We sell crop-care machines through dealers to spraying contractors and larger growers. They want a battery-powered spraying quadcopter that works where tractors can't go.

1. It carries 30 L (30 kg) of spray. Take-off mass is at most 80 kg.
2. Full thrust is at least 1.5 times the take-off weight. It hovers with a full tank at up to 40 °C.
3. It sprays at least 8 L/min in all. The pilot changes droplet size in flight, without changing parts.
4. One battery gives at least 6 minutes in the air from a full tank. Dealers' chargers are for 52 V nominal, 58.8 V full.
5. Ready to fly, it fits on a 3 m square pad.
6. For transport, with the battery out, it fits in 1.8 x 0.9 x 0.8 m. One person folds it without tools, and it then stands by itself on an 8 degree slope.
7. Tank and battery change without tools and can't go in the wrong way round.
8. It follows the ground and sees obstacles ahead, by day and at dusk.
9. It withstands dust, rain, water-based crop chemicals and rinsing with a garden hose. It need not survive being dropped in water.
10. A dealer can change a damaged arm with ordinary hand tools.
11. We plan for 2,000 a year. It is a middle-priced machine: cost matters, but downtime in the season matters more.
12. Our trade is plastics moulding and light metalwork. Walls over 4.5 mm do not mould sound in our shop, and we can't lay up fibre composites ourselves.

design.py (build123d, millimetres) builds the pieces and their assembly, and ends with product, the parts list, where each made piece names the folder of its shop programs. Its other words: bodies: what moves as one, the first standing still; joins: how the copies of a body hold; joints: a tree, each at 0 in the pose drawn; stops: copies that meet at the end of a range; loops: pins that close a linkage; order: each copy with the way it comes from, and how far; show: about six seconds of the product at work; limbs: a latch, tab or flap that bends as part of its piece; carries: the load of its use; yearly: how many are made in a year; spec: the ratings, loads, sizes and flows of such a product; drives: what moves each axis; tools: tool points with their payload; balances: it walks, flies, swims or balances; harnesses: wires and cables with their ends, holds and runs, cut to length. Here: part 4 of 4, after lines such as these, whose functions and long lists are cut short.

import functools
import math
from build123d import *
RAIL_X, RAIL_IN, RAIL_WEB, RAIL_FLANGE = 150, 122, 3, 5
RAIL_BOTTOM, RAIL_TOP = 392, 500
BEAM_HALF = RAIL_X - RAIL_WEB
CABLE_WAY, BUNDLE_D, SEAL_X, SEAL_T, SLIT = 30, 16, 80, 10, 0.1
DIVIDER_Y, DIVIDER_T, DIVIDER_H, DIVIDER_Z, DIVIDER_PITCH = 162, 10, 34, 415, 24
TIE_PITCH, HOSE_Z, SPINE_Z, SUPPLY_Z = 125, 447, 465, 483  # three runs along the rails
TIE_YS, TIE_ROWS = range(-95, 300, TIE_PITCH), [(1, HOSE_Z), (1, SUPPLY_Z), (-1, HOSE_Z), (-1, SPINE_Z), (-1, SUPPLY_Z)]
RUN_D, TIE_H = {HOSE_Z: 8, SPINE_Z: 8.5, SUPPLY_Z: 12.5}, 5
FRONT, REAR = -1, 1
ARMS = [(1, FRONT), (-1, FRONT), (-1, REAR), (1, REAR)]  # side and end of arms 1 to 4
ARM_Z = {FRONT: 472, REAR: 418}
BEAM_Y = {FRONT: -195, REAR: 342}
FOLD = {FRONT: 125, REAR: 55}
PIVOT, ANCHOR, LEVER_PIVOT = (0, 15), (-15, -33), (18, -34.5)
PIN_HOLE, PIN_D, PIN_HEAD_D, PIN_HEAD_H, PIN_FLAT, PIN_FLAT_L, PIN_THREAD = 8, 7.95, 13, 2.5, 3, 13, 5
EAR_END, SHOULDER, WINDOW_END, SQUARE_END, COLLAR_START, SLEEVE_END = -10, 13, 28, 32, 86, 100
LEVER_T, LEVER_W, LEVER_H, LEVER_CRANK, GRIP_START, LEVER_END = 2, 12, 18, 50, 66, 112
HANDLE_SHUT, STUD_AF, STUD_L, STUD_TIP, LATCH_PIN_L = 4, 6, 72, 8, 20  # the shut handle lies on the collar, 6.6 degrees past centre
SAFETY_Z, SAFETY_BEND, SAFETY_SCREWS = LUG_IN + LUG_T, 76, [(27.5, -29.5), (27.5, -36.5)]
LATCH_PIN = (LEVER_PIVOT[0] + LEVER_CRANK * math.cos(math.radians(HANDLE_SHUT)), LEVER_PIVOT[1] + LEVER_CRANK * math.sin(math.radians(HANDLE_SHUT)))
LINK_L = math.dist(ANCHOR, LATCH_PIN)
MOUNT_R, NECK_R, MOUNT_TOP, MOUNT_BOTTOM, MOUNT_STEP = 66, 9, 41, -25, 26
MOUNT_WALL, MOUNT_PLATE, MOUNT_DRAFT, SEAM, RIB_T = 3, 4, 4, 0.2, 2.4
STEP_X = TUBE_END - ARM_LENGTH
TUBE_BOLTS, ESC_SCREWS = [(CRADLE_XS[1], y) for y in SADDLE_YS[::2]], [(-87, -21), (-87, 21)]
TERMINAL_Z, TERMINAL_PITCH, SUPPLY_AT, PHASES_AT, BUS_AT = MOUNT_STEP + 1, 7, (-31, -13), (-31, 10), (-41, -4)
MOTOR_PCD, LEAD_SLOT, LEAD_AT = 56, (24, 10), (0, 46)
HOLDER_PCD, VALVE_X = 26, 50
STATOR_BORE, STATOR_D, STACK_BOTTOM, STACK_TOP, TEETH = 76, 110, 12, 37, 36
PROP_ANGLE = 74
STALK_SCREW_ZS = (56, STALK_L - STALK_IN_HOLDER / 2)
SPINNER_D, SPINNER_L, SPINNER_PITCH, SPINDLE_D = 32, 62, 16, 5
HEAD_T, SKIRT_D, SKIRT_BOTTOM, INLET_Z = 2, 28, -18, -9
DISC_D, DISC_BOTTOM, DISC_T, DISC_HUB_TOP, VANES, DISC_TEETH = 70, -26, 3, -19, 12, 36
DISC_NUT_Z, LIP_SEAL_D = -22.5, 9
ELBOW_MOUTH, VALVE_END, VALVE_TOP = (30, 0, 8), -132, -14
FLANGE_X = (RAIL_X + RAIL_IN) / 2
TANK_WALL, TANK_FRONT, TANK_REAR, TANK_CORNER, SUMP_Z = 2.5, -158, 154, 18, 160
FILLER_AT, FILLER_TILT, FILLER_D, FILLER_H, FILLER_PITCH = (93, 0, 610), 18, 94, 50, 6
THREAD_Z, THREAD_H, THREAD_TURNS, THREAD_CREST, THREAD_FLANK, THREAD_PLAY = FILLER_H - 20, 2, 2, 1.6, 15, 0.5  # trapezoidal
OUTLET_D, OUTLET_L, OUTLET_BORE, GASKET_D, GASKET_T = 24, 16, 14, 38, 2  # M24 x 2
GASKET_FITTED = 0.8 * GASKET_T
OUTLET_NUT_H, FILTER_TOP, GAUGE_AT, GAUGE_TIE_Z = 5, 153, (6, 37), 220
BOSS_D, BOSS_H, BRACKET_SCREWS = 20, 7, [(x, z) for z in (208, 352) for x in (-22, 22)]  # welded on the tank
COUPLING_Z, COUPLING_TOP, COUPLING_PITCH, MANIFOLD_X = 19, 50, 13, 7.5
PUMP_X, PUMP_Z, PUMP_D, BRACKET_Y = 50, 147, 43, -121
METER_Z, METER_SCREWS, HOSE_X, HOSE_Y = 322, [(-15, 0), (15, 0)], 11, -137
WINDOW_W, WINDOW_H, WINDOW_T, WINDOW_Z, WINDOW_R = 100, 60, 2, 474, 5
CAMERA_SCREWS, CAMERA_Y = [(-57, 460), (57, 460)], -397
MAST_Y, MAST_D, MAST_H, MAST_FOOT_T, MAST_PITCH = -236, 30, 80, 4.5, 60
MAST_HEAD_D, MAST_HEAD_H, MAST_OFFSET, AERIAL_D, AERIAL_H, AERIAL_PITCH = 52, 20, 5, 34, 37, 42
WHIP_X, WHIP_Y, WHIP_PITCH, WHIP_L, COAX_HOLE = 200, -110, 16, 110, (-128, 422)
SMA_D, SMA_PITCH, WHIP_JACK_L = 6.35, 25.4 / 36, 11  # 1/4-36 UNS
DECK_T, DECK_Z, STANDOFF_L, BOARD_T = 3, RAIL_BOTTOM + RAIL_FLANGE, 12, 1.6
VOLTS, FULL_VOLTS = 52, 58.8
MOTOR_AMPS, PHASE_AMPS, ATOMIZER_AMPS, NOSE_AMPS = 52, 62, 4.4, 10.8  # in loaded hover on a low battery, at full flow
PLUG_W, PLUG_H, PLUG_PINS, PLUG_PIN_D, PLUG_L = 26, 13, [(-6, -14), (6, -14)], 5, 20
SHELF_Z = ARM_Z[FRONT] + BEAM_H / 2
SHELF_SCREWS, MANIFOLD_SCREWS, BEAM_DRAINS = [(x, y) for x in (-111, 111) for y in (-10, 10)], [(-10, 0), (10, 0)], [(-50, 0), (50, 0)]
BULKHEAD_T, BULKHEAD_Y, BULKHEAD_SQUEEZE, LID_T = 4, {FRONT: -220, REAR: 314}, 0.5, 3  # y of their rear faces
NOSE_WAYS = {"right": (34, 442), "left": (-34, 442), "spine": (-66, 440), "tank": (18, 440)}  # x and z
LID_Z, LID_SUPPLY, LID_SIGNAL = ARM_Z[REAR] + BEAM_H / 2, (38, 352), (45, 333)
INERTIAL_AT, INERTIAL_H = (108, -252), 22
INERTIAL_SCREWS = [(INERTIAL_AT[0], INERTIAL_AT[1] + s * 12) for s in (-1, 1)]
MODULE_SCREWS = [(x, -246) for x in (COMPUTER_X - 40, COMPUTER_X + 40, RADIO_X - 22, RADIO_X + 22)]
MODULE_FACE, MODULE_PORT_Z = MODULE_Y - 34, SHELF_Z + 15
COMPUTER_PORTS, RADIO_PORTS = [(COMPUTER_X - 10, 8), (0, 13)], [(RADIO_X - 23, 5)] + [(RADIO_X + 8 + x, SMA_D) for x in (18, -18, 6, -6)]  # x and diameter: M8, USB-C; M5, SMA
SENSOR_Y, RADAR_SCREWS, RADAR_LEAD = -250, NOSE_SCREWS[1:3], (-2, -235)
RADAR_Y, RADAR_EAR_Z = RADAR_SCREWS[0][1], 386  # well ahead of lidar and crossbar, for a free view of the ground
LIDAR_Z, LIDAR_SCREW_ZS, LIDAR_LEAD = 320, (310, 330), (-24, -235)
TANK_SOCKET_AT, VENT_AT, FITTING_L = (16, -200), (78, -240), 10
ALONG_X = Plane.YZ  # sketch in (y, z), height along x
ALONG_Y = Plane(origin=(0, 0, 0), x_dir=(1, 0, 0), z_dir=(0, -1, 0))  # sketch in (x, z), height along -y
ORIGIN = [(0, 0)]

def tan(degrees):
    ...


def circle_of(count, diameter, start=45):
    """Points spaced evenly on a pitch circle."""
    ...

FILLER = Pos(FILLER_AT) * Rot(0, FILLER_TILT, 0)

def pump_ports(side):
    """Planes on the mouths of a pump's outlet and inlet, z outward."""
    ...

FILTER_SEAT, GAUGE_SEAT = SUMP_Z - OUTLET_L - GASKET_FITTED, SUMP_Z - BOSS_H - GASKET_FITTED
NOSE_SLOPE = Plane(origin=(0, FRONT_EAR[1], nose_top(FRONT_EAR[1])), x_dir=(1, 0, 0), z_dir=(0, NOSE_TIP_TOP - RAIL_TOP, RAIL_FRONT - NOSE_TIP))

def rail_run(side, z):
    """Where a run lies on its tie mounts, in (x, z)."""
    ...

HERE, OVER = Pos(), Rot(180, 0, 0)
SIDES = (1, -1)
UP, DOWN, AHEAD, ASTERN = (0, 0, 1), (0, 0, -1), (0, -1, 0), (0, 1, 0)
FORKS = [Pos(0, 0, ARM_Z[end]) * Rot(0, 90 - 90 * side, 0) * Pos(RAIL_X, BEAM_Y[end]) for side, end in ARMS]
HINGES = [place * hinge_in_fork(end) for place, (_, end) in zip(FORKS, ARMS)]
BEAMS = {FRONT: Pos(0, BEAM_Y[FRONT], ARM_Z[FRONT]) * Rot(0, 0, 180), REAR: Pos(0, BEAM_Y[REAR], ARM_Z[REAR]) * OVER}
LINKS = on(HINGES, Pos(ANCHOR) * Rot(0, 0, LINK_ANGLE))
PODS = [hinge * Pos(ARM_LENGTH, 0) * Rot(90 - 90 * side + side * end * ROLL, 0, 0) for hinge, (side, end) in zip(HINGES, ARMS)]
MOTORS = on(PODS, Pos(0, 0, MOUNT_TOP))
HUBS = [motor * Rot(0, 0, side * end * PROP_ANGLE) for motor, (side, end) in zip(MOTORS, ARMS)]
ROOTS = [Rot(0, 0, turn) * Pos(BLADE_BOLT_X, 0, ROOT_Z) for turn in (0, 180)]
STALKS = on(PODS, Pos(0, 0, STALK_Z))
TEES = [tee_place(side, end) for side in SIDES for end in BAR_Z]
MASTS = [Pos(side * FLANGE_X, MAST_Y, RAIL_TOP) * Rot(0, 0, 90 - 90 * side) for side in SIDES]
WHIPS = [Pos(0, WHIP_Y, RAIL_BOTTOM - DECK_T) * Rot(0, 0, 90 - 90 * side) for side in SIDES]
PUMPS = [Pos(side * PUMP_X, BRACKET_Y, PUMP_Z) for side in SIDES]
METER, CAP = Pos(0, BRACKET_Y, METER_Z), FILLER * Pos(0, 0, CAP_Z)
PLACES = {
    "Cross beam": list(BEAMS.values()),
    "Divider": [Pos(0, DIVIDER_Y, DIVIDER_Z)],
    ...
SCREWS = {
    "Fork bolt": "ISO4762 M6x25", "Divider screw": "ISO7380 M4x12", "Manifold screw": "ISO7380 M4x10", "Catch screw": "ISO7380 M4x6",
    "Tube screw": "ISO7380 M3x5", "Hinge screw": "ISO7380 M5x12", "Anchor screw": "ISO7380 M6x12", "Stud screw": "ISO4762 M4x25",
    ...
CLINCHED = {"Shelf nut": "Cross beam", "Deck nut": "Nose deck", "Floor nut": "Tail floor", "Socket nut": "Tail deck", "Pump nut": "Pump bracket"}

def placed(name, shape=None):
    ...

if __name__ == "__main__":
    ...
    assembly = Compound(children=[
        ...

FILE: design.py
        *placed("Canopy screw"),  # Canopy screw
        *placed("Mast screw"),  # Mast screw
        *placed("Safety screw"),  # Safety screw
        *placed("Tube bolt"),  # Tube bolt
        *placed("Bracket screw"),  # Bracket screw
        *placed("Radar screw"),  # Radar screw
    ])


# The product

def spot(frame, *point):
    return tuple((frame * Pos(*point)).position)


def way(frame, direction=UP):
    return tuple((frame * Pos(direction)).position - frame.position)


def every(*names):
    return [f"{name}-{k + 1}" for name in names for k in range(len(PLACES.get(name, [HERE])))]


def of_arm(k, *names):
    """The copies of these pieces that belong to arm k, counted from 0."""
    return [copy for copies in map(every, names) for copy in copies[k * len(copies) // 4:(k + 1) * len(copies) // 4]]


def handed(k, kind):
    """The blades, their spars or the tube of arm k: rotors 1 and 3 turn clockwise."""
    copies = every(f"Anticlockwise {kind}" if k % 2 else f"Clockwise {kind}")
    return copies[:len(copies) // 2] if k < 2 else copies[len(copies) // 2:]


def thread(male, d, pitch, start, end):
    return {"male": male, "d": d, "pitch": pitch, "from": start, "to": end}


def tapped(points, d, start, end, plane=Plane.XY):
    return [thread(False, d, {3: 0.5, 4: 0.7}[d], spot(plane.location, *p, start), spot(plane.location, *p, end)) for p in points]


def made(name, material, finish, **more):
    return name, {"folder": name.lower().replace(" ", "_"), "material": material, "finish": finish, **more}


def unit(name, grams, finish, material="plastic", **more):
    return {"bought": name, "grams": grams, "finish": finish, "material": material, **more}


ALUMINIUM, SHEET, DIE_CAST, STAINLESS = "aluminium 6061-T6", "aluminium 5052-H32", "aluminium A380", "stainless steel 420"
NYLON, STIFF_NYLON = "PA6-GF30", "PA6-GF50"
BLACK, DARK, GREY, STEEL = "#232325 paint", "#262628 plastic", "#38383b plastic", "stainless steel"
BLUE, BLUE_PAINT = "#4a70cf plastic", "#4a70c8 paint"

MOTOR = "frameless outrunner motor 11025, 36 slots 42 poles, 95 rpm/V 54 V 2650 W, 10 N m at 40 degrees C"
SPINNER = "sealed brushless atomizer motor 32 x 62 with driver and ball bearings, 54 V 200 W 18000 rpm"
PUMP = "peristaltic pump with brushless gear motor, 54 V 30 W 5 L/min"
CARBON_TUBE = unit("carbon fibre tube 40 x 36 with an insulating outer ply of glass, cut and drilled", 205, "#2c2c2e plastic", "carbon fibre")
M12 = [thread(True, 12, 1.5, (0, 0, 0), (0, 0, -FITTING_L))]

PIECES = dict([
    made("Right rail", ALUMINIUM, BLACK),
    made("Left rail", ALUMINIUM, BLACK),
    made("Cross beam", ALUMINIUM, BLACK),
    made("Divider", ALUMINIUM, BLACK),
    made("Cable seal", "rubber EPDM", "black rubber"),
    made("Tube plug", "rubber EPDM", "black rubber"),
    made("Catch", "stainless spring steel 301", "blackened steel", flexible=True),
    made("Front fork", ALUMINIUM, BLACK),
    made("Rear fork", ALUMINIUM, BLACK),
    made("Arm sleeve", ALUMINIUM, "black anodised aluminium"),
    made("Hinge spacer", "phenolic laminate", DARK),  # it bears the springs' lasting squeeze without creeping
    made("Hinge pin", STAINLESS, STEEL),
    made("Anchor pin", STAINLESS, STEEL),
    made("Latch pin", STAINLESS, STEEL),
    made("Latch stud", STAINLESS, STEEL),
    made("Latch handle", "stainless steel 304", "blackened steel"),
    made("Safety catch", "stainless spring steel 301", "blackened steel"),
    made("Mount top", NYLON, BLUE),
    made("Mount bottom", NYLON, BLUE),
    made("Motor base", DIE_CAST, BLACK),
    made("Motor bell", DIE_CAST, BLACK),
    made("Motor shaft", STAINLESS, STEEL),
    made("Bearing spacer", ALUMINIUM, "aluminium"),
    made("Hub plate", ALUMINIUM, BLACK),
    made("Cap plate", ALUMINIUM, BLACK),
    made("Blade bush", "stainless steel 303", STEEL),
    made("Anticlockwise blade", STIFF_NYLON, DARK),
    made("Clockwise blade", STIFF_NYLON, DARK),
    made("Anticlockwise spar", STIFF_NYLON, DARK),
    made("Clockwise spar", STIFF_NYLON, DARK),
    made("Atomizer holder", NYLON, DARK),
    made("Atomizer stalk", ALUMINIUM, BLUE_PAINT),
    made("Atomizer head", NYLON, DARK),
    made("Atomizer disc", "acetal (POM)", DARK),
    made("Right leg", ALUMINIUM, BLACK),
    made("Left leg", ALUMINIUM, BLACK),
    made("Leg seat A", DIE_CAST, BLACK),
    made("Leg seat B", DIE_CAST, BLACK),
    made("Leg clamp A", NYLON, DARK),
    made("Leg clamp B", NYLON, DARK),
    made("Front crossbar", ALUMINIUM, BLACK),
    made("Rear crossbar", ALUMINIUM, BLACK),
    made("Tank", "HDPE", "#c6c9ca plastic"),
    made("Filler cap", "PP", "#96989b plastic"),
    made("Cap seal", "rubber EPDM", "black rubber"),
    made("Pump bracket", SHEET, "#b4b6b8 paint"),
    made("Nose shell", "ASA", GREY),
    made("Canopy", "ASA", BLUE),
    made("Window", "acrylic", "#141418 plastic"),
    made("Antenna mast", NYLON, GREY),
    made("Tail cover", "ASA", GREY),
    made("Nose deck", SHEET, BLACK),
    made("Computer shelf", SHEET, BLACK),
    made("Tail floor", SHEET, BLACK),
    made("Tail deck", SHEET, BLACK),
    made("Nose bulkhead", "rubber EPDM", "black rubber"),
    made("Tail bulkhead", "rubber EPDM", "black rubber"),
    made("Trough lid", "rubber EPDM", "black rubber"),
    made("Shelf gasket", "foam", "black rubber"),  # closed-cell EPDM, like the next two
    made("Rim gasket", "foam", "black rubber"),
    made("Socket gasket", "foam", "black rubber"),
    made("Whip bracket", SHEET, BLACK),
    made("Lidar arm", ALUMINIUM, BLACK),
    made("Flight board", "FR4", "green plastic"),
    made("Power board", "FR4", "green plastic"),
    made("Disc hub", "stainless steel 303", STEEL),
    made("Hood gasket", "foam", "black rubber"),  # closed-cell EPDM, like the next four
    made("Sill gasket", "foam", "black rubber"),
    made("Rail gasket", "foam", "black rubber"),
    made("Tail gasket", "foam", "black rubber"),
    made("Floor gasket", "foam", "black rubber"),
]) | {
    "Anticlockwise tube": CARBON_TUBE,
    "Clockwise tube": CARBON_TUBE,
    "Speed controller": unit("potted brushless speed controller 14S, 80 A, 150 A peak, CAN, with leads", 210, BLACK, "aluminium",
                             threads=tapped(ESC_SCREWS + TUBE_BOLTS, 4, MOUNT_STEP, MOUNT_STEP + 10)),
    "Stator": unit(MOTOR, 493, "steel", "steel"),
    "Winding": unit(MOTOR, 330, "copper", "copper"),
    "Magnet ring": unit(MOTOR, 420, BLACK, "steel"),
    "Bearing outer ring": {"bought": "BEARING 6002"},
    "Bearing inner ring": {"bought": "BEARING 6002"},
    "Circlip": unit("circlip DIN 471 15 x 1, stainless", 1, STEEL, "stainless steel", flexible=True),
    "Bearing spring": unit("wave spring 15.4 x 20, stainless, free height 4, 80 N at 2", 0.6, STEEL, "stainless steel"),
    "Blade washer": unit("PTFE-faced steel thrust washer 14 x 28 x 1", 3.3, STEEL, "stainless steel"),
    "Blade spring": unit("disc spring DIN 2093 28 x 14.2 x 0.8, stainless, free height 1.8", 2.9, STEEL, "stainless steel"),
    "Latch spring": unit("disc springs 12 x 4.2 x 0.6, stainless, four nested pairs, free height 6.4", 3.7, STEEL, "stainless steel"),
    "Hinge spring": unit("disc springs 18 x 8.2 x 1, stainless, three nested pairs, free height 7.5", 9.5, "blackened steel", "stainless steel"),
    "Hinge washer": unit("large washer ISO 7093 for M5, stainless", 1.4, "blackened steel", "stainless steel"),
    "Mount washer": {"bought": "ISO7089 M4"},
    "Limiter": unit("flanged, knurled compression limiter for M5, 8 x 4, stainless", 1.6, STEEL, "stainless steel"),
    "Blade bolt": unit("button head bolt M8 x 30, class 12.9, zinc flake coated ISO 10683, plain shank 18, with nylon locking patch", 15, "zinc steel", "steel", threads=[thread(True, 8, 1.25, (0, 0, -18), (0, 0, -30))]),
    "Handle dowel": {"bought": "ISO2338 5x10"},
    "Anchor washer": {"bought": "ISO7089 M6"},
    "Stud nut": {"bought": "ISO4035 M4"},
    "Mount insert": {"bought": "INSERT M4x8"},
    "Atomizer motor": unit(SPINNER, 130, "aluminium", "aluminium", threads=tapped(circle_of(2, SPINNER_PITCH, 90), 3, HEAD_T, HEAD_T + 6)
                           + [t for s in SIDES for t in tapped([(0, STALK_SCREW_ZS[0])], 3, s * SPINNER_D / 2, s * 9, ALONG_Y)]),
    "Atomizer spindle": unit(SPINNER, 40, STEEL, "stainless steel", threads=[thread(True, 4, 0.7, (0, 0, DISC_NUT_Z + 1.5), (0, 0, DISC_BOTTOM - 3))]),
    "Spindle seal": unit("shaft lip seal 5 x 9 x 2", 0.2, "black rubber", "rubber FKM"),
    "Head screw": unit("sealing socket screw M3 x 8, stainless, with an FKM ring under its head", 0.8, STEEL, "stainless steel", threads=[thread(True, 3, 0.5, (0, 0, 0), (0, 0, -8))]),
    "Disc nut": {"bought": "ISO10511 M4"},
    "Inlet elbow": unit("push-in elbow M5 for 6 mm hose", 5, DARK, threads=[thread(True, 5, 0.8, (18, 0, INLET_Z), (12, 0, INLET_Z))]),
    "Drip valve": unit("anti-drip check valve 0.5 bar with stem and hose nut", 28, DARK, threads=[thread(True, 12, 1.5, (0, 0, MOUNT_BOTTOM), (0, 0, VALVE_TOP))]),
    "Valve elbow": unit("push-in elbow M12 female for 8 mm hose", 7, DARK, threads=[thread(False, 12, 1.5, (0, 0, MOUNT_BOTTOM + MOUNT_WALL), (0, 0, VALVE_TOP + GASKET_FITTED))]),
    "Valve gasket": unit("flat gasket 6 x 11.8 x 2", 0.2, "black rubber", "rubber FKM"),
    "Front manifold": unit("push-in manifold, two offset elbows for 8 mm hose, with brass inserts", 26, DARK, threads=tapped(MANIFOLD_SCREWS, 4, 18, 10)),
    "Rear manifold": unit("push-in manifold, two elbows for 8 mm hose, with brass inserts", 18, DARK, threads=tapped(MANIFOLD_SCREWS, 4, 18, 10)),
    "Hose coupling": unit("self-sealing quick coupling with FKM seals and a push-in Y for 8 mm hose", 12, DARK, "PP"),
    "Leg nut": {"bought": "ISO10511 M4"},
    "Crossbar nut": {"bought": "ISO10511 M4"},
    "Tank outlet": unit("bulkhead tank outlet M24", 10, DARK, "PP", threads=[thread(True, OUTLET_D, 2, (0, 0, SUMP_Z - OUTLET_L), (0, 0, SUMP_Z))]),
    "Outlet gasket": unit("flat gasket 24 x 38 x 2", 2, "black rubber", "rubber EPDM"),
    "Outlet nut": unit("back nut M24", 4, DARK, "PP", threads=[thread(False, OUTLET_D, 2, (0, 0, 0), (0, 0, OUTLET_NUT_H))]),
    "Filter": unit("suction filter 50 mesh, M24 swivel inlet, two 10 mm outlets", 70, DARK, threads=[thread(False, OUTLET_D, 2, (0, 0, FILTER_TOP), (0, 0, FILTER_SEAT))]),
    "Filter gasket": unit("flat gasket 16 x 23.8 x 2", 0.6, "black rubber", "rubber EPDM"),
    "Level gauge": unit("hydrostatic level gauge 10 kPa, M10, 5 V", 35, DARK, threads=[thread(True, 10, 1, (0, 0, GAUGE_SEAT), (0, 0, SUMP_Z - 1))]),
    "Gauge gasket": unit("flat gasket 10 x 18 x 2", 0.4, "black rubber", "rubber EPDM"),
    "Gauge boss": unit("spin-weld port M10 x 1", 1.6, "#c6c9ca plastic", "HDPE", threads=[thread(False, 10, 1, (0, 0, BOSS_H), (0, 0, 0))]),
    "Tank boss": unit("spin-weld boss with a blind M5 brass insert", 4, "#c6c9ca plastic", "HDPE", threads=[thread(False, 5, 0.8, (0, 0, BOSS_H), (0, 0, 0.8))]),
    "Tank key": unit("hexagon spacer 12 long with an M4 stud", 2, DARK, "PA6", threads=[thread(True, 4, 0.7, (0, 0, 0), (0, 0, -DIVIDER_T))]),
    "Strainer": unit("filler strainer basket 88, 30 mesh", 38, "#96989b plastic", "PP"),
    "Right pump": unit(PUMP, 380, DARK),
    "Left pump": unit(PUMP, 380, DARK),
    "Pump rotor": unit(PUMP, 45, GREY),
    "Flowmeter": unit("two-channel electromagnetic flowmeter with pump drivers and valved outlets, 54 V, CAN", 120, DARK),
    "Vent valve": unit("umbrella valve 20 for a 4 hole in a 3 wall, opens at 1 mbar", 0.5, "#96989b plastic", "rubber FKM"),
    "Panel nut": {"bought": "ISO4035 M12x1.5"},
    "Breather": unit("breather vent M12", 4, DARK, threads=M12),
    "Tank socket": unit("panel socket M12, 4 poles", 14, DARK, threads=M12),
    "Battery": unit("lithium battery 14S 30 Ah 52 V with protection board, thermistor, fuse, switch and precharge", 11600, GREY),
    "Battery socket": unit("sealed blade battery socket for boards, 300 A, 500 A for 30 s", 130, DARK),
    "Guide pin": unit("tapered locating pin 10 x 30 with M5 stud and hexagon socket, hardened stainless", 16, "blackened steel", "stainless steel",
                      threads=[thread(True, 5, 0.8, (0, 0, 0), (0, 0, -RAIL_FLANGE))]),
    "Rotor socket": unit("sealed two-pole board socket with 7 mm contacts, 70 A, 150 A for 30 s", 16, DARK),
    "Rotor plug": unit("sealed two-pole plug with sprung 7 mm contacts, 70 A, 150 A for 30 s", 14, DARK),
    "Inertial unit": unit("sealed inertial unit with two damped IMUs and a compass, 12 V 1 W, serial", 55, BLACK, "aluminium",
                          threads=tapped(INERTIAL_SCREWS, 4, DECK_Z + DECK_T, DECK_Z + DECK_T + 8)),
    "Standoff": {"bought": "STANDOFF M3x12"},
    "Vision computer": unit("sealed vision computer 24 V 15 W", 330, "aluminium", "aluminium", threads=tapped(MODULE_SCREWS[:2], 4, SHELF_Z + DECK_T, SHELF_Z + DECK_T + 8)),
    "Radio unit": unit("sealed RTK receiver and data radio 12 V 4 W", 150, BLACK, "aluminium", threads=tapped(MODULE_SCREWS[2:], 4, SHELF_Z + DECK_T, SHELF_Z + DECK_T + 8)),
    "Stereo camera": unit("stereo camera 2 x 4 megapixels, 120 degrees, USB 5 V", 140, BLACK, "aluminium"),
    "Lamp": unit("sealed LED spot lamp M16, 12 V 4 W", 22, "white plastic", "aluminium", threads=[thread(True, 16, 2, (0, 0, 0), (0, 0, -20))]),
    "Lamp nut": {"bought": "ISO4035 M16"},
    "Canopy nut": unit("knurled broaching nut M4 for plastics", 0.9, STEEL, "stainless steel", threads=tapped(ORIGIN, 4, 2, -1.5)),
    "Whip nut": unit("SMA bulkhead nut 1/4-36", 0.5, "brass", "brass", threads=[thread(False, SMA_D, SMA_PITCH, (0, 0, 0), (0, 0, 2))]),
    "Height radar": unit("millimetre-wave and ultrasonic range sensor 24 V 2 W, CAN", 110, DARK),
    "Lidar": unit("terrain lidar 24 V 3 W, CAN", 150, GREY, threads=tapped([(0, z - LIDAR_Z) for z in LIDAR_SCREW_ZS], 4, 25, 17, ALONG_X)),
    "Satellite antenna": unit("helical RTK antenna, SMA", 35, DARK),
    "Whip antenna": unit("whip antenna 2.4 GHz on an SMA bulkhead jack", 14, DARK, threads=[thread(True, SMA_D, SMA_PITCH, (0, 0, 0), (0, 0, WHIP_JACK_L))]),
    "Grommet": unit("rubber membrane grommet for a 12 hole in 3 sheet", 1, "black rubber", "rubber EPDM"),
    "Mast grommet": unit("push-in rubber membrane grommet for a 12 hole in 5 plate", 1, "black rubber", "rubber EPDM"),
    "Tie mount": unit("adhesive cable tie mount 18 x 18", 1, DARK),
} | {name: {"bought": "CLINCH M4"} for name in ("Catch nut", *CLINCHED)} | {name: {"bought": size} for name, size in SCREWS.items()}  # screws in metal are thread-locked


def handle_swing(fold):
    """How far the handle has turned when the stud has followed the arm through its fold."""
    anchor = spot(Pos(PIVOT) * Rot(0, 0, -fold) * Pos(PIVOT).inverse(), *ANCHOR)[:2]
    span = math.dist(anchor, LEVER_PIVOT)
    bearing = math.degrees(math.atan2(anchor[1] - LEVER_PIVOT[1], anchor[0] - LEVER_PIVOT[0]))
    return 360 - bearing - math.degrees(math.acos((LEVER_CRANK ** 2 + span ** 2 - LINK_L ** 2) / (2 * LEVER_CRANK * span))) + HANDLE_SHUT


def hinge(name, parent, child, at, axis, **more):
    return {"name": name, "type": "hinge", "on": parent, "moves": child, "at": at, "axis": axis, **more}


def put(copies, direction=UP, travel=60):
    return {"put": copies, "from": direction, "travel": travel}


def driven_in(copies, travel=30):
    """Steps that bring screws, nuts and pins in along their own axes."""
    steps = {}
    for copy in copies:
        name, _, number = copy.rpartition("-")
        steps.setdefault(tuple(round(v, 5) for v in way(PLACES[name][int(number) - 1])), []).append(copy)
    return [put(together, direction, travel) for direction, together in steps.items()]


def group(name, *steps):
    return {"group": name, "steps": list(steps)}


SAFETY_LIFT = 4
BLADES_IN = {f"blade {k + 1}{letter}": turn * side * end for k, (side, end) in enumerate(ARMS) for letter, turn in (("a", 90), ("b", -90))}
BODIES, JOINS, JOINTS, LOOPS, STOPS, DRIVES, LIMBS, ARM_STEPS, PROPELLER_STEPS = {"frame": []}, [], [], [], [], [], [], [], []
for k, (side, end) in enumerate(ARMS):
    n, mine, pod = k + 1, functools.partial(of_arm, k), PODS[k]
    arm, its_fork = f"arm {n}", every("Front fork", "Rear fork")[k]
    tube, blades, spars = (handed(k, kind) for kind in ("tube", "blade", "spar"))
    stowed = {f"rotor {n}": 90 - PROP_ANGLE} | {f"blade {n}{letter}": BLADES_IN[f"blade {n}{letter}"] for letter in "ab"}
    rear_first = stowed | {f"safety {4 - k}": SAFETY_LIFT, f"latch {4 - k}": handle_swing(FOLD[REAR])} if end == FRONT else {}
    freed = {f"safety {n}": SAFETY_LIFT} | rear_first
    up, down, outward, fold_axis = way(pod), way(pod, DOWN), way(pod, (1, 0, 0)), way(HINGES[k])
    BODIES |= {
        arm: tube + mine("Arm sleeve", "Tube screw", "Tube plug", "Handle dowel", "Mount top", "Mount bottom", "Mount insert", "Mount screw",
                  "Speed controller", "Controller screw", "Motor screw", "Motor base", "Stator", "Winding", "Bearing outer ring", "Atomizer holder",
                  "Holder screw", "Atomizer stalk", "Stalk screw", "Atomizer motor", "Spindle seal", "Atomizer head", "Head screw", "Inlet elbow",
                  "Drip valve", "Valve elbow", "Valve gasket", "Safety catch", "Safety screw", "Mount washer", "Tube bolt", "Limiter"),
        f"handle {n}": mine("Latch handle"),
        f"latch pin {n}": mine("Latch pin"),
        f"link {n}": mine("Latch stud", "Latch spring", "Stud screw", "Stud nut", "Anchor pin", "Anchor washer", "Anchor screw"),
        f"rotor {n}": mine("Motor bell", "Motor shaft", "Magnet ring", "Bearing inner ring", "Bearing spacer", "Bearing spring", "Circlip", "Hub plate", "Hub screw",
                           "Blade bush", "Blade washer", "Blade spring", "Cap plate", "Blade bolt"),
        f"blade {n}a": blades[:1] + spars[:1],
        f"blade {n}b": blades[1:] + spars[1:],
        f"disc {n}": mine("Atomizer spindle", "Atomizer disc", "Disc hub", "Disc nut")}
    JOINS += [tube + mine("Arm sleeve") + ["glue"], mine("Tube plug") + tube + ["press"], mine("Cable seal") + [f"Cross beam-{k // 2 + 1}", "glue"],
              mine("Stator", "Motor base") + ["glue"],
              mine("Motor shaft", "Motor bell") + ["press"], mine("Magnet ring", "Motor bell") + ["press"]]
    JOINS += [[*shots, "overmould"] for shots in zip(blades, spars)] + [mine("Atomizer disc", "Disc hub") + ["overmould"]]
    JOINS += [[copy, *mine(seat), "press"] for name, seat in (("Mount insert", "Mount top"), ("Bearing outer ring", "Motor base"), ("Limiter", "Mount top"),
                                                              ("Handle dowel", "Arm sleeve")) for copy in mine(name)]
    JOINTS += [hinge(f"fold {n}", "frame", arm, spot(HINGES[k], *PIVOT), fold_axis, range=[-0.2, FOLD[end]],  # the disc springs give as the latch passes centre
                     after=freed, holds_by=[mine("Hinge spacer")[1], *mine("Arm sleeve")]),
               hinge(f"latch {n}", arm, f"handle {n}", spot(HINGES[k], *LEVER_PIVOT), way(HINGES[k], DOWN), range=[0, handle_swing(FOLD[end])], after=freed),
               hinge(f"stud {n}", "frame", f"link {n}", spot(HINGES[k], *ANCHOR), fold_axis),
               hinge(f"latch pin {n}", f"handle {n}", f"latch pin {n}", spot(HINGES[k], *LATCH_PIN), fold_axis),
               hinge(f"rotor {n}", arm, f"rotor {n}", spot(MOTORS[k], 0, 0, STACK_TOP), way(pod, (0, 0, side * end))),
               *[hinge(f"blade {n}{letter}", f"rotor {n}", f"blade {n}{letter}", spot(HUBS[k] * root, 0, 0), up, range=[-131, 125.5] if k % 2 else [-125.5, 131], holds_by=[washer, copy])
                 for letter, root, washer, copy in zip("ab", ROOTS, mine("Blade washer"), blades)],
               hinge(f"atomizer {n}", arm, f"disc {n}", spot(STALKS[k], 0, 0, SPINNER_L / 2), down)]
    LOOPS += [{"between": [f"link {n}", f"latch pin {n}"], "at": spot(LINKS[k], LINK_L + s * PIN_FLAT, 0), "axis": way(LINKS[k], (1, 0, 0))}
              for s in (-1, 1)]  # the stud screw lies in both mouths of the pin's cross hole
    LIMBS += [{"name": f"safety {n}", "of": f"Safety catch-{n}", "box": [[SQUARE_END, -50, 0], [SLEEVE_END, -20, 20]],
               "at": spot(HINGES[k], SQUARE_END, LEVER_PIVOT[1], SAFETY_Z), "axis": way(HINGES[k], AHEAD), "range": [0, SAFETY_LIFT]}]
    STOPS += [{"joint": f"fold {n}", "at": angle, "between": mine("Arm sleeve") + [its_fork]} for angle in (0, FOLD[end])]
    STOPS += [{"joint": f"latch {n}", "at": 0, "between": mine("Latch handle", "Arm sleeve")},
              {"joint": f"latch {n}", "at": handle_swing(FOLD[end]), "between": mine("Arm sleeve") + [its_fork]}]
    # 95 rpm/V is 0.1 N m an ampere of phase current; the speed controller's 150 A set the peak
    DRIVES += [{"joint": f"rotor {n}", "by": mine("Stator", "Magnet ring"), "rated": 10, "peak": 14.5, "speed": 21000},
               {"joint": f"atomizer {n}", "by": mine("Atomizer motor", "Atomizer spindle"), "rated": 0.105, "peak": 0.2, "speed": 108000}]
    ARM_STEPS += [
        group(f"boom {n}", put(mine("Arm sleeve")), put(tube, outward, 80), *driven_in(mine("Tube screw")),  # they go in wet with the glue
              put(mine("Latch handle"), way(HINGES[k], AHEAD)), *driven_in(mine("Handle dowel")),
              put(mine("Hinge spacer")[:1]), put(mine("Hinge spacer")[1:], DOWN)),
        put([f"@boom {n}"], outward, 80), *driven_in(mine("Hinge pin", "Anchor pin", "Hinge spring", "Anchor washer"), 60), *driven_in(mine("Hinge washer")),
        *driven_in(mine("Hinge screw", "Anchor screw"), 60), *driven_in(mine("Latch stud"), 150), put(mine("Latch pin")),
        put(mine("Stud nut", "Latch spring"), way(LINKS[k], AHEAD), 30), *driven_in(mine("Stud screw"), 80), *driven_in(mine("Safety catch")), *driven_in(mine("Safety screw")),
        group(f"bell {n}", put(mine("Motor bell")), put(mine("Motor shaft"), up), put(mine("Magnet ring"), down)),
        group(f"motor {n}", put(mine("Motor base")), put(mine("Bearing outer ring", "Bearing inner ring")[0::2], down), put(mine("Bearing spacer"), up),
              put(mine("Bearing outer ring", "Bearing inner ring")[1::2], up), put(mine("Stator", "Winding"), up), put(mine("Bearing spring"), up),
              put([f"@bell {n}"], up), put(mine("Circlip"), down)),
        group(f"drive {n}", put(mine("Mount top")), *driven_in(mine("Mount insert")), put(mine("Limiter"), down), put(mine("Speed controller"), way(pod, (-1, 0, 0)), 110),
              *driven_in(mine("Controller screw")), put([f"@motor {n}"], up), *driven_in(mine("Motor screw"), 50)),
        group(f"disc {n}", put(mine("Disc hub")), put(mine("Atomizer disc"), down)),
        group(f"atomizer {n}", put(mine("Atomizer stalk")), put(mine("Atomizer motor", "Atomizer spindle"), down, 80), *driven_in(mine("Stalk screw")[0::2]),
              put(mine("Spindle seal"), down), put(mine("Atomizer head"), down), *driven_in(mine("Head screw")), put(mine("Inlet elbow"), outward),
              put([f"@disc {n}"], down), *driven_in(mine("Disc nut"))),
        group(f"sprayer {n}", put(mine("Mount bottom")), put(mine("Atomizer holder"), down), *driven_in(mine("Holder screw")), put(mine("Valve elbow"), up),
              put(mine("Valve gasket"), down), put(mine("Drip valve"), down), put([f"@atomizer {n}"], down), *driven_in(mine("Stalk screw")[1::2])),
        put([f"@drive {n}"], up), put(mine("Rotor plug"), way(PLACES["Rotor plug"][k], ASTERN), 15),
        {"put": mine("Cable seal"), "in_place": "opened"}, {"put": mine("Tube plug"), "path": [way(pod, (3.5 * SEAL_T, 0, 0)), way(pod, (0, 0, -60))]},
        put([f"@sprayer {n}"], down), *driven_in(mine("Mount washer")), *driven_in(mine("Mount screw", "Tube bolt"), 70)]
    PROPELLER_STEPS += [group(f"blade {n}{letter}", put([spar]), put([copy], up)) for letter, spar, copy in zip("ab", spars, blades)]
    PROPELLER_STEPS += [put(mine("Hub plate"), up), *driven_in(mine("Hub screw", "Blade bush")), put(mine("Blade washer")[:2], up),
                        put([f"@blade {n}a"], up), put([f"@blade {n}b"], up),
                        put(mine("Blade washer")[2:], up), put(mine("Blade spring"), up), put(mine("Cap plate"), up), *driven_in(mine("Blade bolt"))]

for n, (case, place) in enumerate(zip(every("Right pump", "Left pump"), PUMPS), 1):
    BODIES[f"pump rotor {n}"] = [f"Pump rotor-{n}"]
    JOINTS += [hinge(f"pump {n}", "frame", f"pump rotor {n}", spot(place, 0, 0), ASTERN)]
    DRIVES += [{"joint": f"pump {n}", "by": [case, f"Pump rotor-{n}"], "rated": 0.5, "peak": 1.2, "speed": 3000}]

BODIES["cap"] = ["Filler cap-1", "Cap seal-1", "Vent valve-1"]
JOINTS += [hinge("cap", "frame", "cap", spot(CAP, 0, 0), way(CAP), type="screw", pitch=FILLER_PITCH, range=[0, 360 * THREAD_TURNS + 120], comes_out=True, holds_by=["Cap seal-1", "Tank-1"])]
JOINS += [["Cap seal-1", "Filler cap-1", "press"]]
JOINS += [[copy, "Right rail-1" if k < 8 else "Left rail-1", "glue"] for k, copy in enumerate(every("Tie mount"))]
JOINS += [[copy, "Nose deck-1" if k < 6 else "Tail deck-1", "press"] for k, copy in enumerate(every("Standoff"))]
JOINS += [[held, copy, "snap"] for copy, held in zip(every("Catch"), 2 * ("Tank-1", "Battery-1"))]
JOINS += [[copy, "Right rail-1" if k < 4 else "Left rail-1", "press"] for k, copy in enumerate(every("Catch nut"))]
JOINS += [[copy, "Tank-1", "weld"] for copy in every("Tank boss", "Gauge boss")] + [[copy, "Flowmeter-1", "snap"] for copy in every("Hose coupling")]
JOINS += [["Strainer-1", "Tank-1", "rests"]]
JOINS += [[copy, f"{seat}-1", "glue"] for name, seat in (("Nose bulkhead", "Nose deck"), ("Tail bulkhead", "Tail deck"), ("Shelf gasket", "Computer shelf"),
                                                         ("Rim gasket", "Nose shell"), ("Socket gasket", "Tail cover"), ("Hood gasket", "Nose shell"),
                                                         ("Sill gasket", "Nose deck"), ("Floor gasket", "Tail floor")) for copy in every(name)]
JOINS += [[copy, seat, "glue"] for copy, seat in zip(every("Rail gasket", "Tail gasket"), 2 * ["Cross beam-1"] + 2 * ["Nose deck-1"] + every("Right rail", "Left rail"))]
JOINS += [["Trough lid-1", "Cross beam-2", "glue"]]
JOINS += [join for n in (1, 2, 3, 4) for join in ([f"Rotor socket-{n}", "Power board-1", "solder"], [f"Rotor plug-{n}", f"Rotor socket-{n}", "press"])]
JOINS += [[copy, f"{wall}-1", "press"] for name, wall in (CLINCHED | {"Canopy nut": "Nose shell"}).items() for copy in every(name)]
JOINS += [["Window-1", "Nose shell-1", "glue"], ["Battery socket-1", "Power board-1", "solder"]]

CROSSBAR_STEPS = [step for n, bar in enumerate(every("Front crossbar", "Rear crossbar"), 1) for step in (
    put([f"Leg clamp A-{n}", f"Leg clamp B-{n + 2}"], way(TEES[n - 1], ASTERN), 30), put([bar], way(TEES[n - 1], AHEAD), 30),
    put([f"Leg clamp B-{n}", f"Leg clamp A-{n + 2}"], way(TEES[n - 1], AHEAD), 30))]
THROUGH_FILLER = [(0, 0, FILLER_AT[2] - FILLER_AT[0] / tan(FILLER_TILT) - SUMP_Z), way(FILLER, (0, 0, 400))]

ORDER = [
    *[group(wall.lower(), put([f"{wall}-1"]), *driven_in(every(name))) for name, wall in CLINCHED.items()],
    group("left rail", put(["Left rail-1"]), *driven_in(every("Catch nut")[4:])),
    group("front beam", put(["@cross beam"]), put(every("Rail gasket")[:2])),
    put(["Right rail-1"]), *driven_in(every("Catch nut")[:4]), put(["@front beam"], (-1, 0, 0)), put(["Cross beam-2", "Divider-1"], (-1, 0, 0)),
    put(["Front manifold-1"], DOWN), put(["Rear manifold-1"]), *driven_in(every("Manifold screw", "Tank key")),
    group("flight deck", put(["@nose deck"]), put(every("Standoff")[:6], DOWN), put(every("Grommet")[:2] + ["Lidar arm-1", "Tank socket-1", "Breather-1"], DOWN),
          put(["Inertial unit-1", "Nose bulkhead-1"]), *driven_in(every("Sensor screw", "Panel nut")), put(["Lidar-1"], (-1, 0, 0)), *driven_in(every("Lidar screw")),
          put(["Flight board-1"]), *driven_in(every("Board screw")[:6])),
    put(["@left rail"], (-1, 0, 0)), put(["Front fork-1", "Rear fork-2"], (1, 0, 0)), put(["Front fork-2", "Rear fork-1"], (-1, 0, 0)),
    *driven_in(every("Fork bolt", "Divider screw"), 90),
    put(every("Tie mount")[:8] + every("Catch")[2:], (-1, 0, 0)), put(every("Catch")[:2], (1, 0, 0)),
    *[put(every("Tie mount")[first:first + 4], (1, 0, 0)) for first in (8, 12, 16)], *driven_in(every("Catch screw", "Guide pin")),
    put(["@flight deck"], AHEAD, 130), put(["@tail floor"], ASTERN), *driven_in(every("Deck screw")),
    group("right leg", put(["Right leg-1"]), *driven_in(["Leg seat A-1", "Leg seat B-1"], 50)),
    group("left leg", put(["Left leg-1"]), *driven_in(["Leg seat A-2", "Leg seat B-2"], 50)),
    put(["@right leg"], DOWN), put(["@left leg"], DOWN), *driven_in(every("Seat screw"), 100),
    *CROSSBAR_STEPS, *driven_in(every("Leg bolt", "Crossbar bolt"), 40), *driven_in(every("Leg nut", "Crossbar nut"), 12),
    put(every("Whip bracket"), DOWN), *driven_in(every("Whip screw")), put(every("Whip antenna"), DOWN), *driven_in(every("Whip nut")),
    *driven_in(every("Grommet", "Mast grommet")[2:]),
    group("computers", put(["Computer shelf-1"]), put(["Vision computer-1", "Radio unit-1"]), *driven_in(every("Module screw"))),
    put(["@computers"]), *driven_in(every("Shelf screw")), put(["Shelf gasket-1"]),
    group("power deck", put(["@tail deck"]), put(every("Standoff")[6:]), put(["Battery socket-1"]), *driven_in(every("Socket screw")),
          put(["Power board-1"], DOWN), put(every("Rotor socket"), DOWN), *driven_in(every("Board screw")[6:])),
    put(["@power deck"]),
    *ARM_STEPS, put(["Trough lid-1"], AHEAD, 70), put(["Tail bulkhead-1"], AHEAD, 15),
    group("nose", put(["Nose shell-1"]), {"put": every("Canopy nut"), "path": [way(NOSE_SLOPE.location, (0, 0, -10)), (0, 90, 0)]},
          put(every("Window", "Lamp"), AHEAD), *driven_in(every("Lamp nut"), 130), put(["Stereo camera-1"], ASTERN, 140),
          *driven_in(every("Camera screw"), 130)),
    put(["Sill gasket-1"], DOWN, 10), put(every("Rail gasket")[2:], AHEAD, 10), put(every("Tail gasket"), ASTERN), put(["Floor gasket-1"], ASTERN),
    put(["@nose"], AHEAD, 90), put(["Height radar-1"], DOWN, 30), *driven_in(every("Nose screw", "Radar screw")), put(every("Rim gasket")), put(["Hood gasket-1"]),
    put(every("Antenna mast"), UP, 110), *driven_in(every("Mast screw"), 110), put(every("Satellite antenna")), *driven_in(every("Antenna screw")),
    put(["Canopy-1", "Tail cover-1"], UP, 170), *driven_in(every("Canopy screw", "Tail screw")), put(["Socket gasket-1"]),
    group("cap", put(["Filler cap-1"]), put(["Cap seal-1", "Vent valve-1"], way(FILLER, DOWN))),
    group("tank", put(["Tank-1"]), *[{"put": [copy], "path": THROUGH_FILLER} for copy in every("Outlet gasket", "Tank outlet")],
          *driven_in(every("Tank boss", "Gauge boss", "Outlet nut")), put(["@pump bracket"], AHEAD), *driven_in(every("Bracket screw")),
          put(every("Filter gasket", "Gauge gasket"), DOWN), put(["Filter-1"], DOWN), put(["Level gauge-1"], DOWN), put(["Strainer-1"], way(FILLER), 120),
          put(["Right pump-1", "Pump rotor-1"], AHEAD, 120), put(["Left pump-1", "Pump rotor-2"], AHEAD, 120), put(["Flowmeter-1"], AHEAD),
          *driven_in(every("Pump screw"), 40), put(["@cap"], way(FILLER), 36) | {"lead": FILLER_PITCH, "at": spot(CAP, 0, 0)}),
    put(["@tank"], UP, 520), {"put": every("Hose coupling"), "path": [(0, 0, 13), (0, -35, 0), (0, 0, -300)]},
    *PROPELLER_STEPS,
    put(["Battery-1"], UP, 400)]

# Rails: VBAT, 46 to 58.8 V, 230 A at most in loaded hover and 500 A for seconds, from the battery through its own switch and fuse to the power board.
#   From there VFLIGHT, 0.2 A, has a 2 A fuse, a wire and a 100 V converter of its own, whose 12 V, VOWN, feed only processor, inertial unit and radio;
#   VNOSE, 10.8 A, goes through a 15 A fuse and three wires to the flight board. VATOM1 to 4, 4.4 A each, have 6.3 A fuses, and VTANK, 1.3 A, one of 3 A.
#   Behind a 2 A fuse, two more 100 V converters make VSENSORS, 24 V 0.85 A, for lidar, radar and vision computer, and VLAMPS, 12 V 0.7 A,
#   which also backs the processor's supply up through a diode. Each limits its current, so a shorted lead stops only its own rail.
# Rotor motors: a potted speed controller each, on three phase leads; 52 A from the power board's J2 to J5, commands over CAN, in harness Arm 1 to 4.
#   An arm comes off with its harness: it slips out of the slit seals, and both plugs pass the fork.
# Atomizer motors: drivers of their own; supply and speed from J2 and J3 of the flight board and J6 and J7 of the power board, in the same harness.
# Pumps and level gauge: driven and read by the flowmeter, which hangs on J4 through the tank socket. Each pump feeds the two atomizers of its side.
# Lidar J5, radar J6, lamps J7 and J8, vision computer J9 (the camera on its USB), radio J10 (four antennas on coax), inertial unit J11.
# There is no stop button: the remote disarms the motors, and the battery's switch cuts everything.

def socket(board, reference, **more):
    return {"board": f"{board} board-1", "ref": reference, "keyed": "by length and label", **more}


def port(copy, by, frame, point, out, row=None, **more):
    return {"on": copy, "by": by, "at": spot(frame, *point), "out": way(frame, out), **({"row": way(frame, row)} if row else {}), **more}


def hose(start, end, d=8, colour="black"):
    bore = {6: 4, 8: 5, 10: 6.5}[d]
    return {"kind": f"{colour} soft PU hose {d}x{bore}", "d": d, "from": start, "to": end}


def cable(kind, d, start, end, nets, amps, pins=None):
    colours = ("red", "white", "blue", "black")[:len(nets) - 1] + ("black",)
    return {"kind": kind, "d": d, "from": start, "to": end,
            "cores": [[net, str(pin), str(k), colour, amps] for k, (net, pin, colour) in enumerate(zip(nets, pins or range(1, 5), colours), 1)]}


def lead(name, after, start, end, run, what, holds=None):
    """One cable or hose from a to b."""
    return {"name": name, "after": after, "ends": {"a": start, "b": end}, "holds": holds or {}, "runs": [["a", *run, "b"]], "cables": [what]}


def rail_ties(side, z):
    first = 1 + len(TIE_YS) * TIE_ROWS.index((side, z))
    ties = {f"tie {k + 1}": {"tie": f"Tie mount-{first + k}", "at": [rail_run(side, z)[0], y, z], "along": ASTERN} for k, y in enumerate(TIE_YS)}
    return ties | {"tail wall": through_bulkhead(REAR, *rail_run(side, z))}


def through_bulkhead(end, x, z):
    return {"by": "Nose bulkhead-1" if end == FRONT else "Tail bulkhead-1", "at": [x, BULKHEAD_Y[end] - BULKHEAD_T / 2, z], "along": ASTERN}


RIGHT, LEFT = (1, 0, 0), (-1, 0, 0)
SENSOR_NETS, TANK_NETS = ("VSENSORS", "AUXH", "AUXL", "GND"), ("VTANK", "GND", "AUXH", "AUXL")
COAX = {"kind": "coax RG178", "d": 1.8, "from": "a", "to": "b"}
INLINE = (2, -16, 4)  # the atomizer's plug pair in the motor mount
ALONG_RAIL = ["tie 1", TIE_PITCH + 1, "tie 2", TIE_PITCH + 1, "tie 3", TIE_PITCH + 1, "tie 4", BULKHEAD_Y[REAR] - BULKHEAD_T / 2 - TIE_YS[-1], "tail wall"]
HARNESSES = []
for k, (side, end) in enumerate(ARMS):
    n, pod, y, z = k + 1, PODS[k], BEAM_Y[end], ARM_Z[end]
    esc, plug = f"Speed controller-{n}", PLACES["Rotor plug"][k]
    spinner = [(f"VATOM{n}", "AWG20 red silicone", ATOMIZER_AMPS), ("GND", "AWG20 black silicone", ATOMIZER_AMPS), (f"ATOM{n}", "AWG22 white silicone", 0.01)]
    inline = {"body": f"arm {n}", "by": "Superseal 3", "at": spot(pod, *INLINE), "row": way(pod)}
    if end == FRONT:
        ties, signal = rail_ties(side, SUPPLY_Z), socket("Flight", f"J{n + 1}")
        ties["beam"] = {"by": "tape", "on": "Cross beam-1", "at": [side * 107, y + 27, z - 27.5], "along": (side, 0, 0)}
        ties["nose wall"] = through_bulkhead(FRONT, *NOSE_WAYS["right" if side > 0 else "left"])
        inboard = [["power", 86, [side * 125, 345, SUPPLY_Z], *ALONG_RAIL[::-1], 100, [side * 128, -148, 456], "beam",
                    145, [side * 60, -178, 434], [side * 40, -195, 450], "root"], ["signal", 54, "nose wall", 65, [side * 36, -203, 452], "root"]]
    else:
        ties = {name: {"by": "Trough lid-1", "at": [side * x, across, LID_Z + LID_T / 2], "along": UP} for name, (x, across) in (("lid", LID_SUPPLY), ("lid 2", LID_SIGNAL))}
        signal = socket("Power", f"J{n + 3}")
        inboard = [["power", 155, [side * 18, 446, 470], [side * 24, 425, 456], [side * 34, 375, 458], "lid", 47, "root"], ["signal", 34, "lid 2", 37, "root"]]
    HARNESSES += [
        {"name": f"Arm {n}", "after": f"Rotor plug-{n}",
         "ends": {"power": port(f"Rotor plug-{n}", "solder", plug, (0, PLUG_L, PLUG_H / 2), ASTERN, RIGHT, pitch=math.dist(*PLUG_PINS)), "signal": signal,
                  "feed": port(every("Front manifold", "Rear manifold")[k // 2], "fitting", HERE, (side * 24, y, z), (side, 0, 0)),
                  "esc": port(esc, "lead", pod, (*SUPPLY_AT, TERMINAL_Z), DOWN, ASTERN, pitch=TERMINAL_PITCH),
                  "bus": port(esc, "lead", pod, (*BUS_AT, TERMINAL_Z), DOWN),
                  "atomizer": inline | {"out": way(pod, LEFT), "mates": f"Atomizer {n}.plug"},
                  "valve": port(f"Valve elbow-{n}", "fitting", pod, (VALVE_X - 16, 0, -5), LEFT)},
         "holds": ties | {"root": {"at": [side * (SEAL_X - 12), y, z], "along": (side, 0, 0)},
                          "seal": {"by": f"Cable seal-{n}", "at": [side * SEAL_X, y, z], "along": (side, 0, 0)},
                          "plug": {"by": f"Tube plug-{n}", "at": spot(PLACES["Tube plug"][k], 0, 0, SEAL_T / 2), "along": way(pod, RIGHT)},
                          "tip": {"at": spot(pod, STEP_X - 8, 0), "along": way(pod, RIGHT)}},
         "runs": inboard + [["feed", 44, "root"], ["root", 12, "seal"], {"via": ["seal", {FRONT: 740, REAR: 720}[end], spot(FORKS[k], 0, 0), spot(HINGES[k], 0, 0), "plug"], "cover": "braid"},
                            ["plug", 17, "tip", 106, "valve"], ["tip", 57, "esc"], ["tip", 44, "bus"], ["tip", 60, "atomizer"]],
         "wires": [["VBAT", "power.2", "esc.1", "AWG8 red silicone", MOTOR_AMPS], ["GND", "power.1", "esc.2", "AWG8 black silicone", MOTOR_AMPS]]
         + [[net, f"signal.{pin}", f"atomizer.{pin}", wire, amps] for pin, (net, wire, amps) in enumerate(spinner, 1)],
         "cables": [cable("3x0.14 screened robot cable", 3.4, "signal", "bus", ("CANH", "CANL", "GND"), 0.05, (4, 5, 6)), hose("feed", "valve")]},
        {"name": f"Motor {n}", "after": f"@motor {n}",
         "ends": {"motor": port(f"Winding-{n}", "lead", MOTORS[k], (*LEAD_AT, -5), DOWN, RIGHT, pitch=TERMINAL_PITCH),
                  "esc": port(esc, "solder", pod, (*PHASES_AT, TERMINAL_Z), DOWN, ASTERN, pitch=TERMINAL_PITCH)},
         "runs": [["motor", 81, spot(pod, -16, 28, 4), "esc"]],
         "wires": [[f"{phase}{n}", f"motor.{pin}", f"esc.{pin}", "AWG8 black silicone", PHASE_AMPS] for pin, phase in enumerate("UVW", 1)]},
        {"name": f"Atomizer {n}", "after": f"@atomizer {n}",
         "ends": {"plug": inline | {"out": way(pod, RIGHT), "mates": f"Arm {n}.atomizer", "fitted_in_place": True}, "motor": port(f"Atomizer motor-{n}", "lead", STALKS[k], (0, 0, HEAD_T + SPINNER_L), UP, ASTERN, pitch=2)},
         "runs": [["plug", 190, spot(pod, 31, -15, -4), spot(pod, 12, -6, -14), spot(pod, 0, 0, -24), "motor"]],
         "wires": [[net, f"plug.{pin}", f"motor.{pin}", wire, amps] for pin, (net, wire, amps) in enumerate(spinner, 1)]},
        lead(f"Atomizer hose {n}", f"@atomizer {n}", port(f"Drip valve-{n}", "fitting", pod, (VALVE_X, 0, VALVE_END), DOWN),
             port(f"Inlet elbow-{n}", "fitting", STALKS[k], ELBOW_MOUTH, UP), [83], hose("a", "b", 6, "clear"))]

for n, (side, case) in enumerate(zip(SIDES, every("Right pump", "Left pump")), 1):
    outlet, inlet = (PUMPS[n - 1] * plane.location for plane in pump_ports(side))
    (satellite_x, _), (whip_x, _) = RADIO_PORTS[n::2]
    front, rear = (port(f"Hose coupling-{n}", "fitting", PLACES["Hose coupling"][n - 1], (0, end * COUPLING_PITCH / 2, COUPLING_TOP), UP) for end in (FRONT, REAR))
    HARNESSES += [
        lead(f"Front feed hose {n}", front["on"], front, port("Front manifold-1", "fitting", BEAMS[FRONT], (-side * MANIFOLD_X, -14, -30), AHEAD), [95], hose("a", "b")),
        lead(f"Rear feed hose {n}", "@flight deck", rear | {"after": rear["on"]}, port("Rear manifold-1", "fitting", BEAMS[REAR], (side * MANIFOLD_X, -20), AHEAD),
             [135, [side * 20, -142, 405], [side * 50, -174, 412], "deck", 125, [side * 136, -145, 428], *ALONG_RAIL,
              270, [side * 130, 375, 448], [side * 80, 425, 425], [side * 24, 415, 418]], hose("a", "b"),
             rail_ties(side, HOSE_Z) | {"deck": {"by": "tape", "on": "Nose deck-1", "at": [side * 95, -180, DECK_Z + DECK_T + RUN_D[HOSE_Z] / 2], "along": (side, 0, 0)}}),
        lead(f"Suction hose {n}", "Flowmeter-1", port("Filter-1", "fitting", HERE, (side * 12, -34, PUMP_Z + 1), AHEAD), port(case, "fitting", inlet, (0, 0), UP), [92], hose("a", "b", 10)),
        lead(f"Pressure hose {n}", "Flowmeter-1", port(case, "fitting", outlet, (0, 0), UP), port("Flowmeter-1", "fitting", HERE, (side * HOSE_X, HOSE_Y, METER_Z - 27), DOWN),
             [109], hose("a", "b", 10)),
        lead(f"Pump lead {n}", "Flowmeter-1", port(case, "lead", PUMPS[n - 1], (-side * 12, -6, 47), UP), port("Flowmeter-1", "M5 3", METER, (side * 18, -5, -18), DOWN, keyed="by its side"),
             [95], cable("3x0.14 cable", 3.4, "a", "b", [f"PUMP{n}{phase}" for phase in "UVW"], 0.7)),
        lead(f"Lamp lead {n}", "@nose", socket("Flight", f"J{9 - n}"), port(f"Lamp-{3 - n}", "lead", PLACES["Lamp"][2 - n], (0, 0, -20), DOWN), [110],
             cable("2x0.25 cable", 3.4, "a", "b", ("VLAMPS", "LAMP"), 0.35)),
        lead(f"Satellite coax {n}", "@computers", port("Radio unit-1", "SMA", HERE, (satellite_x, MODULE_FACE, MODULE_PORT_Z), AHEAD, keyed="by length and label"),
             port(f"Satellite antenna-{n}", "SMA", MASTS[n - 1], (MAST_OFFSET, 0, MAST_H - 6), DOWN),
             [(70, 190)[n - 1], [satellite_x, -284, 497], [satellite_x + side * 6, -266, 486],
              "tape", 160, [side * 120, -244, 478], [side * FLANGE_X, MAST_Y, RAIL_TOP]], COAX,
             {"tape": {"by": "tape", "on": "Computer shelf-1", "at": [side * 98, -250, SHELF_Z - 1], "along": (side, 0, 0)}}),
        lead(f"Radio coax {n}", "@computers", port("Radio unit-1", "SMA", HERE, (whip_x, MODULE_FACE, MODULE_PORT_Z), AHEAD, keyed="by length and label"),
             port(f"Whip antenna-{n}", "SMA", WHIPS[n - 1], (WHIP_X, 0, WHIP_JACK_L), UP),
             [(180, 300)[n - 1], [whip_x, -292, 490], [whip_x + side * 14, -280, 468], [side * 125, -262, 440],
              "tape", 165, [side * 134, -145, 420], [side * RAIL_X, *COAX_HOLE], [side * 188, -114, 430]], COAX,
             {"tape": {"by": "tape", "on": every("Right rail", "Left rail")[n - 1], "at": [side * (BEAM_HALF - 1), -215, COAX_HOLE[1]], "along": ASTERN}})]

LINK_WIRES = ({pin: ("VNOSE", "AWG20 red", NOSE_AMPS / 3) for pin in (7, 8, 9)} | {pin: ("GND", "AWG20 black", NOSE_AMPS / 4) for pin in (1, 2, 3, 10)}
              | {4: ("VFLIGHT", "AWG24 orange", 0.2), 6: ("ATOM3", "AWG26 white", 0.01), 12: ("ATOM4", "AWG26 yellow", 0.01)})
HARNESSES += [
    {"name": "Spine", "after": "@power deck", "ends": {"tail": socket("Power", "J8"), "nose": socket("Flight", "J1")},
     "holds": rail_ties(-1, SPINE_Z) | {"nose wall": through_bulkhead(FRONT, *NOSE_WAYS["spine"])},
     "runs": [{"via": ["tail", 150, [-75, 380, 452], [-130, 345, 463], *ALONG_RAIL[::-1], 180, [-136, -165, 438], [-100, -195, 432], "nose wall", 55, "nose"], "cover": "braid"}],
     "wires": [[net, f"tail.{pin}", f"nose.{pin}", f"{wire} silicone", amps] for pin, (net, wire, amps) in LINK_WIRES.items()],
     "cables": [{"kind": "2x0.14 screened cable", "d": 3, "from": "tail", "to": "nose", "cores": [["CANH", "5", "5", "white", 0.05], ["CANL", "11", "11", "blue", 0.05]]}]},
    {"name": "Tank socket lead", "after": "Flight board-1", "holds": {"nose wall": through_bulkhead(FRONT, *NOSE_WAYS["tank"])},
     "ends": {"a": socket("Flight", "J4", fitted_in_place=True), "b": port("Tank socket-1", "lead", HERE, (*TANK_SOCKET_AT, DECK_Z + FITTING_L), UP, RIGHT, pitch=2)},
     "runs": [{"via": ["a", 55, "nose wall", 46, "b"], "cover": "twisted"}],
     "wires": [[net, f"a.{pin}", f"b.{pin}", f"AWG24 {colour}", amps]
               for pin, (net, colour, amps) in enumerate(zip(TANK_NETS, ("red", "black", "white", "blue"), (1.3, 1.3, 0.05, 0.05)), 1)]},
    lead("Tank lead", "@tank", port("Tank socket-1", "M12 4", HERE, (*TANK_SOCKET_AT, DECK_Z - 12), DOWN), port("Flowmeter-1", "lead", METER, (6, -30, -10), AHEAD),
         [69], cable("4x0.25 screened cable", 4.2, "a", "b", TANK_NETS, 1.3)),
    lead("Gauge lead", "Flowmeter-1", port("Level gauge-1", "lead", HERE, (GAUGE_AT[0], GAUGE_AT[1] - 11, 120), AHEAD), port("Flowmeter-1", "M5 4", METER, (0, -5, -18), DOWN),
         [41, "filter", 200, [0, -105, 130], [0, -124, 155], "tie", 62], cable("3x0.14 cable", 3.4, "a", "b", ("+5V", "LEVEL", "GND"), 0.02),
         {"filter": {"by": "tape", "on": "Filter-1", "at": [GAUGE_AT[0], -12, 128.2], "along": ASTERN},
          "tie": {"tie": "Pump bracket-1", "at": [0, BRACKET_Y - 1.8, GAUGE_TIE_Z], "along": UP}}),
    lead("Lidar lead", "Flight board-1", socket("Flight", "J5"), port("Lidar-1", "lead", PLACES["Lidar"][0], (-8, 15, 28), UP),
         [140, [-20, -250, 436], [*LIDAR_LEAD, DECK_Z]], cable("4x0.14 screened cable", 3, "a", "b", SENSOR_NETS, 0.13)),
    lead("Radar lead", "Height radar-1", socket("Flight", "J6"), port("Height radar-1", "lead", HERE, (0, RADAR_Y + 22, 372), ASTERN),
         [170, [4, -250, 436], [*RADAR_LEAD, DECK_Z], [0, -260, 372]], cable("4x0.14 screened cable", 3, "a", "b", SENSOR_NETS, 0.1)),
    lead("Inertial lead", "Flight board-1", socket("Flight", "J11"), port("Inertial unit-1", "lead", HERE, (*INERTIAL_AT, DECK_Z + DECK_T + INERTIAL_H), UP),
         [85], cable("4x0.14 screened cable", 3, "a", "b", ("VCORE", "IMU_TX", "IMU_RX", "GND"), 0.1)),
    lead("Vision lead", "@computers", socket("Flight", "J9"), port("Vision computer-1", "M8 4", HERE, (COMPUTER_PORTS[0][0], MODULE_FACE, MODULE_PORT_Z), AHEAD),
         [110], cable("4x0.25 screened cable", 4.2, "a", "b", SENSOR_NETS, 0.65)),
    lead("Radio lead", "@computers", socket("Flight", "J10"), port("Radio unit-1", "M5 4", HERE, (RADIO_PORTS[0][0], MODULE_FACE, MODULE_PORT_Z), AHEAD),
         [120], cable("4x0.14 screened cable", 3.6, "a", "b", ("VOWN", "TX", "RX", "GND"), 0.35)),
    lead("Camera lead", "@nose", port("Stereo camera-1", "USB-C", HERE, (0, CAMERA_Y + 24, WINDOW_Z + 8), ASTERN, RIGHT),
         port("Vision computer-1", "USB-C", HERE, (0, MODULE_FACE, MODULE_PORT_Z), AHEAD, RIGHT), [85], {"kind": "USB cable", "d": 4, "from": "a", "to": "b", "amps": 0.9})]


def all_four(joint, value):
    return {f"{joint} {n}": value for n in (1, 2, 3, 4)}


PARKED = all_four("rotor", 720 + 90 - PROP_ANGLE)

product = {
    "name": "Crop-spraying quadcopter, 30 L",
    "yearly": 2000,
    "pieces": PIECES,
    "bodies": BODIES,
    "joins": JOINS,
    "joints": JOINTS,
    "loops": LOOPS,
    "limbs": LIMBS,
    "stops": STOPS,
    "drives": DRIVES,
    "balances": True,
    "tools": [{"on": "Tank-1", "at": [0, 0, 420], "payload_kg": 30}],
    "carries": [{"on": ["Tank-1"], "newtons": 300}],
    "order": ORDER,
    "harnesses": HARNESSES,
    "show": [{"move": PARKED | all_four("atomizer", 2160) | {"pump 1": 720, "pump 2": 720}, "seconds": 3, "steady": True},
             {"move": BLADES_IN | all_four("safety", SAFETY_LIFT), "seconds": 0.8},
             {"move": {f"latch {k + 1}": handle_swing(FOLD[end] - 1) for k, (_, end) in enumerate(ARMS)}, "seconds": 1.6},
             {"move": all_four("latch", 0), "seconds": 1.2},
             {"move": dict.fromkeys(BLADES_IN, 0) | all_four("safety", 0), "seconds": 0.6}],
    "spec": {"grams": 37800, "volts": VOLTS, "watts": 10500, "loads": [{"on": "Motor base-1", "newtons": 320, "way": UP}],
             "flows": [{"of": "water", "bar": 0, "in": [0, 0, 300], "out": [12, -32, PUMP_Z + 1], "bore": 4},
                       {"of": "water", "bar": 1, "in": spot(PODS[0], VALVE_X - 14, 0, -5), "out": spot(PODS[0], VALVE_X, 0, VALVE_END + 2), "bore": 3},
                       {"of": "water", "bar": 0, "in": spot(STALKS[0], ELBOW_MOUTH[0], 0, 6), "out": spot(STALKS[0], -8, 0, SKIRT_BOTTOM + 1), "bore": 2.5}]},
}
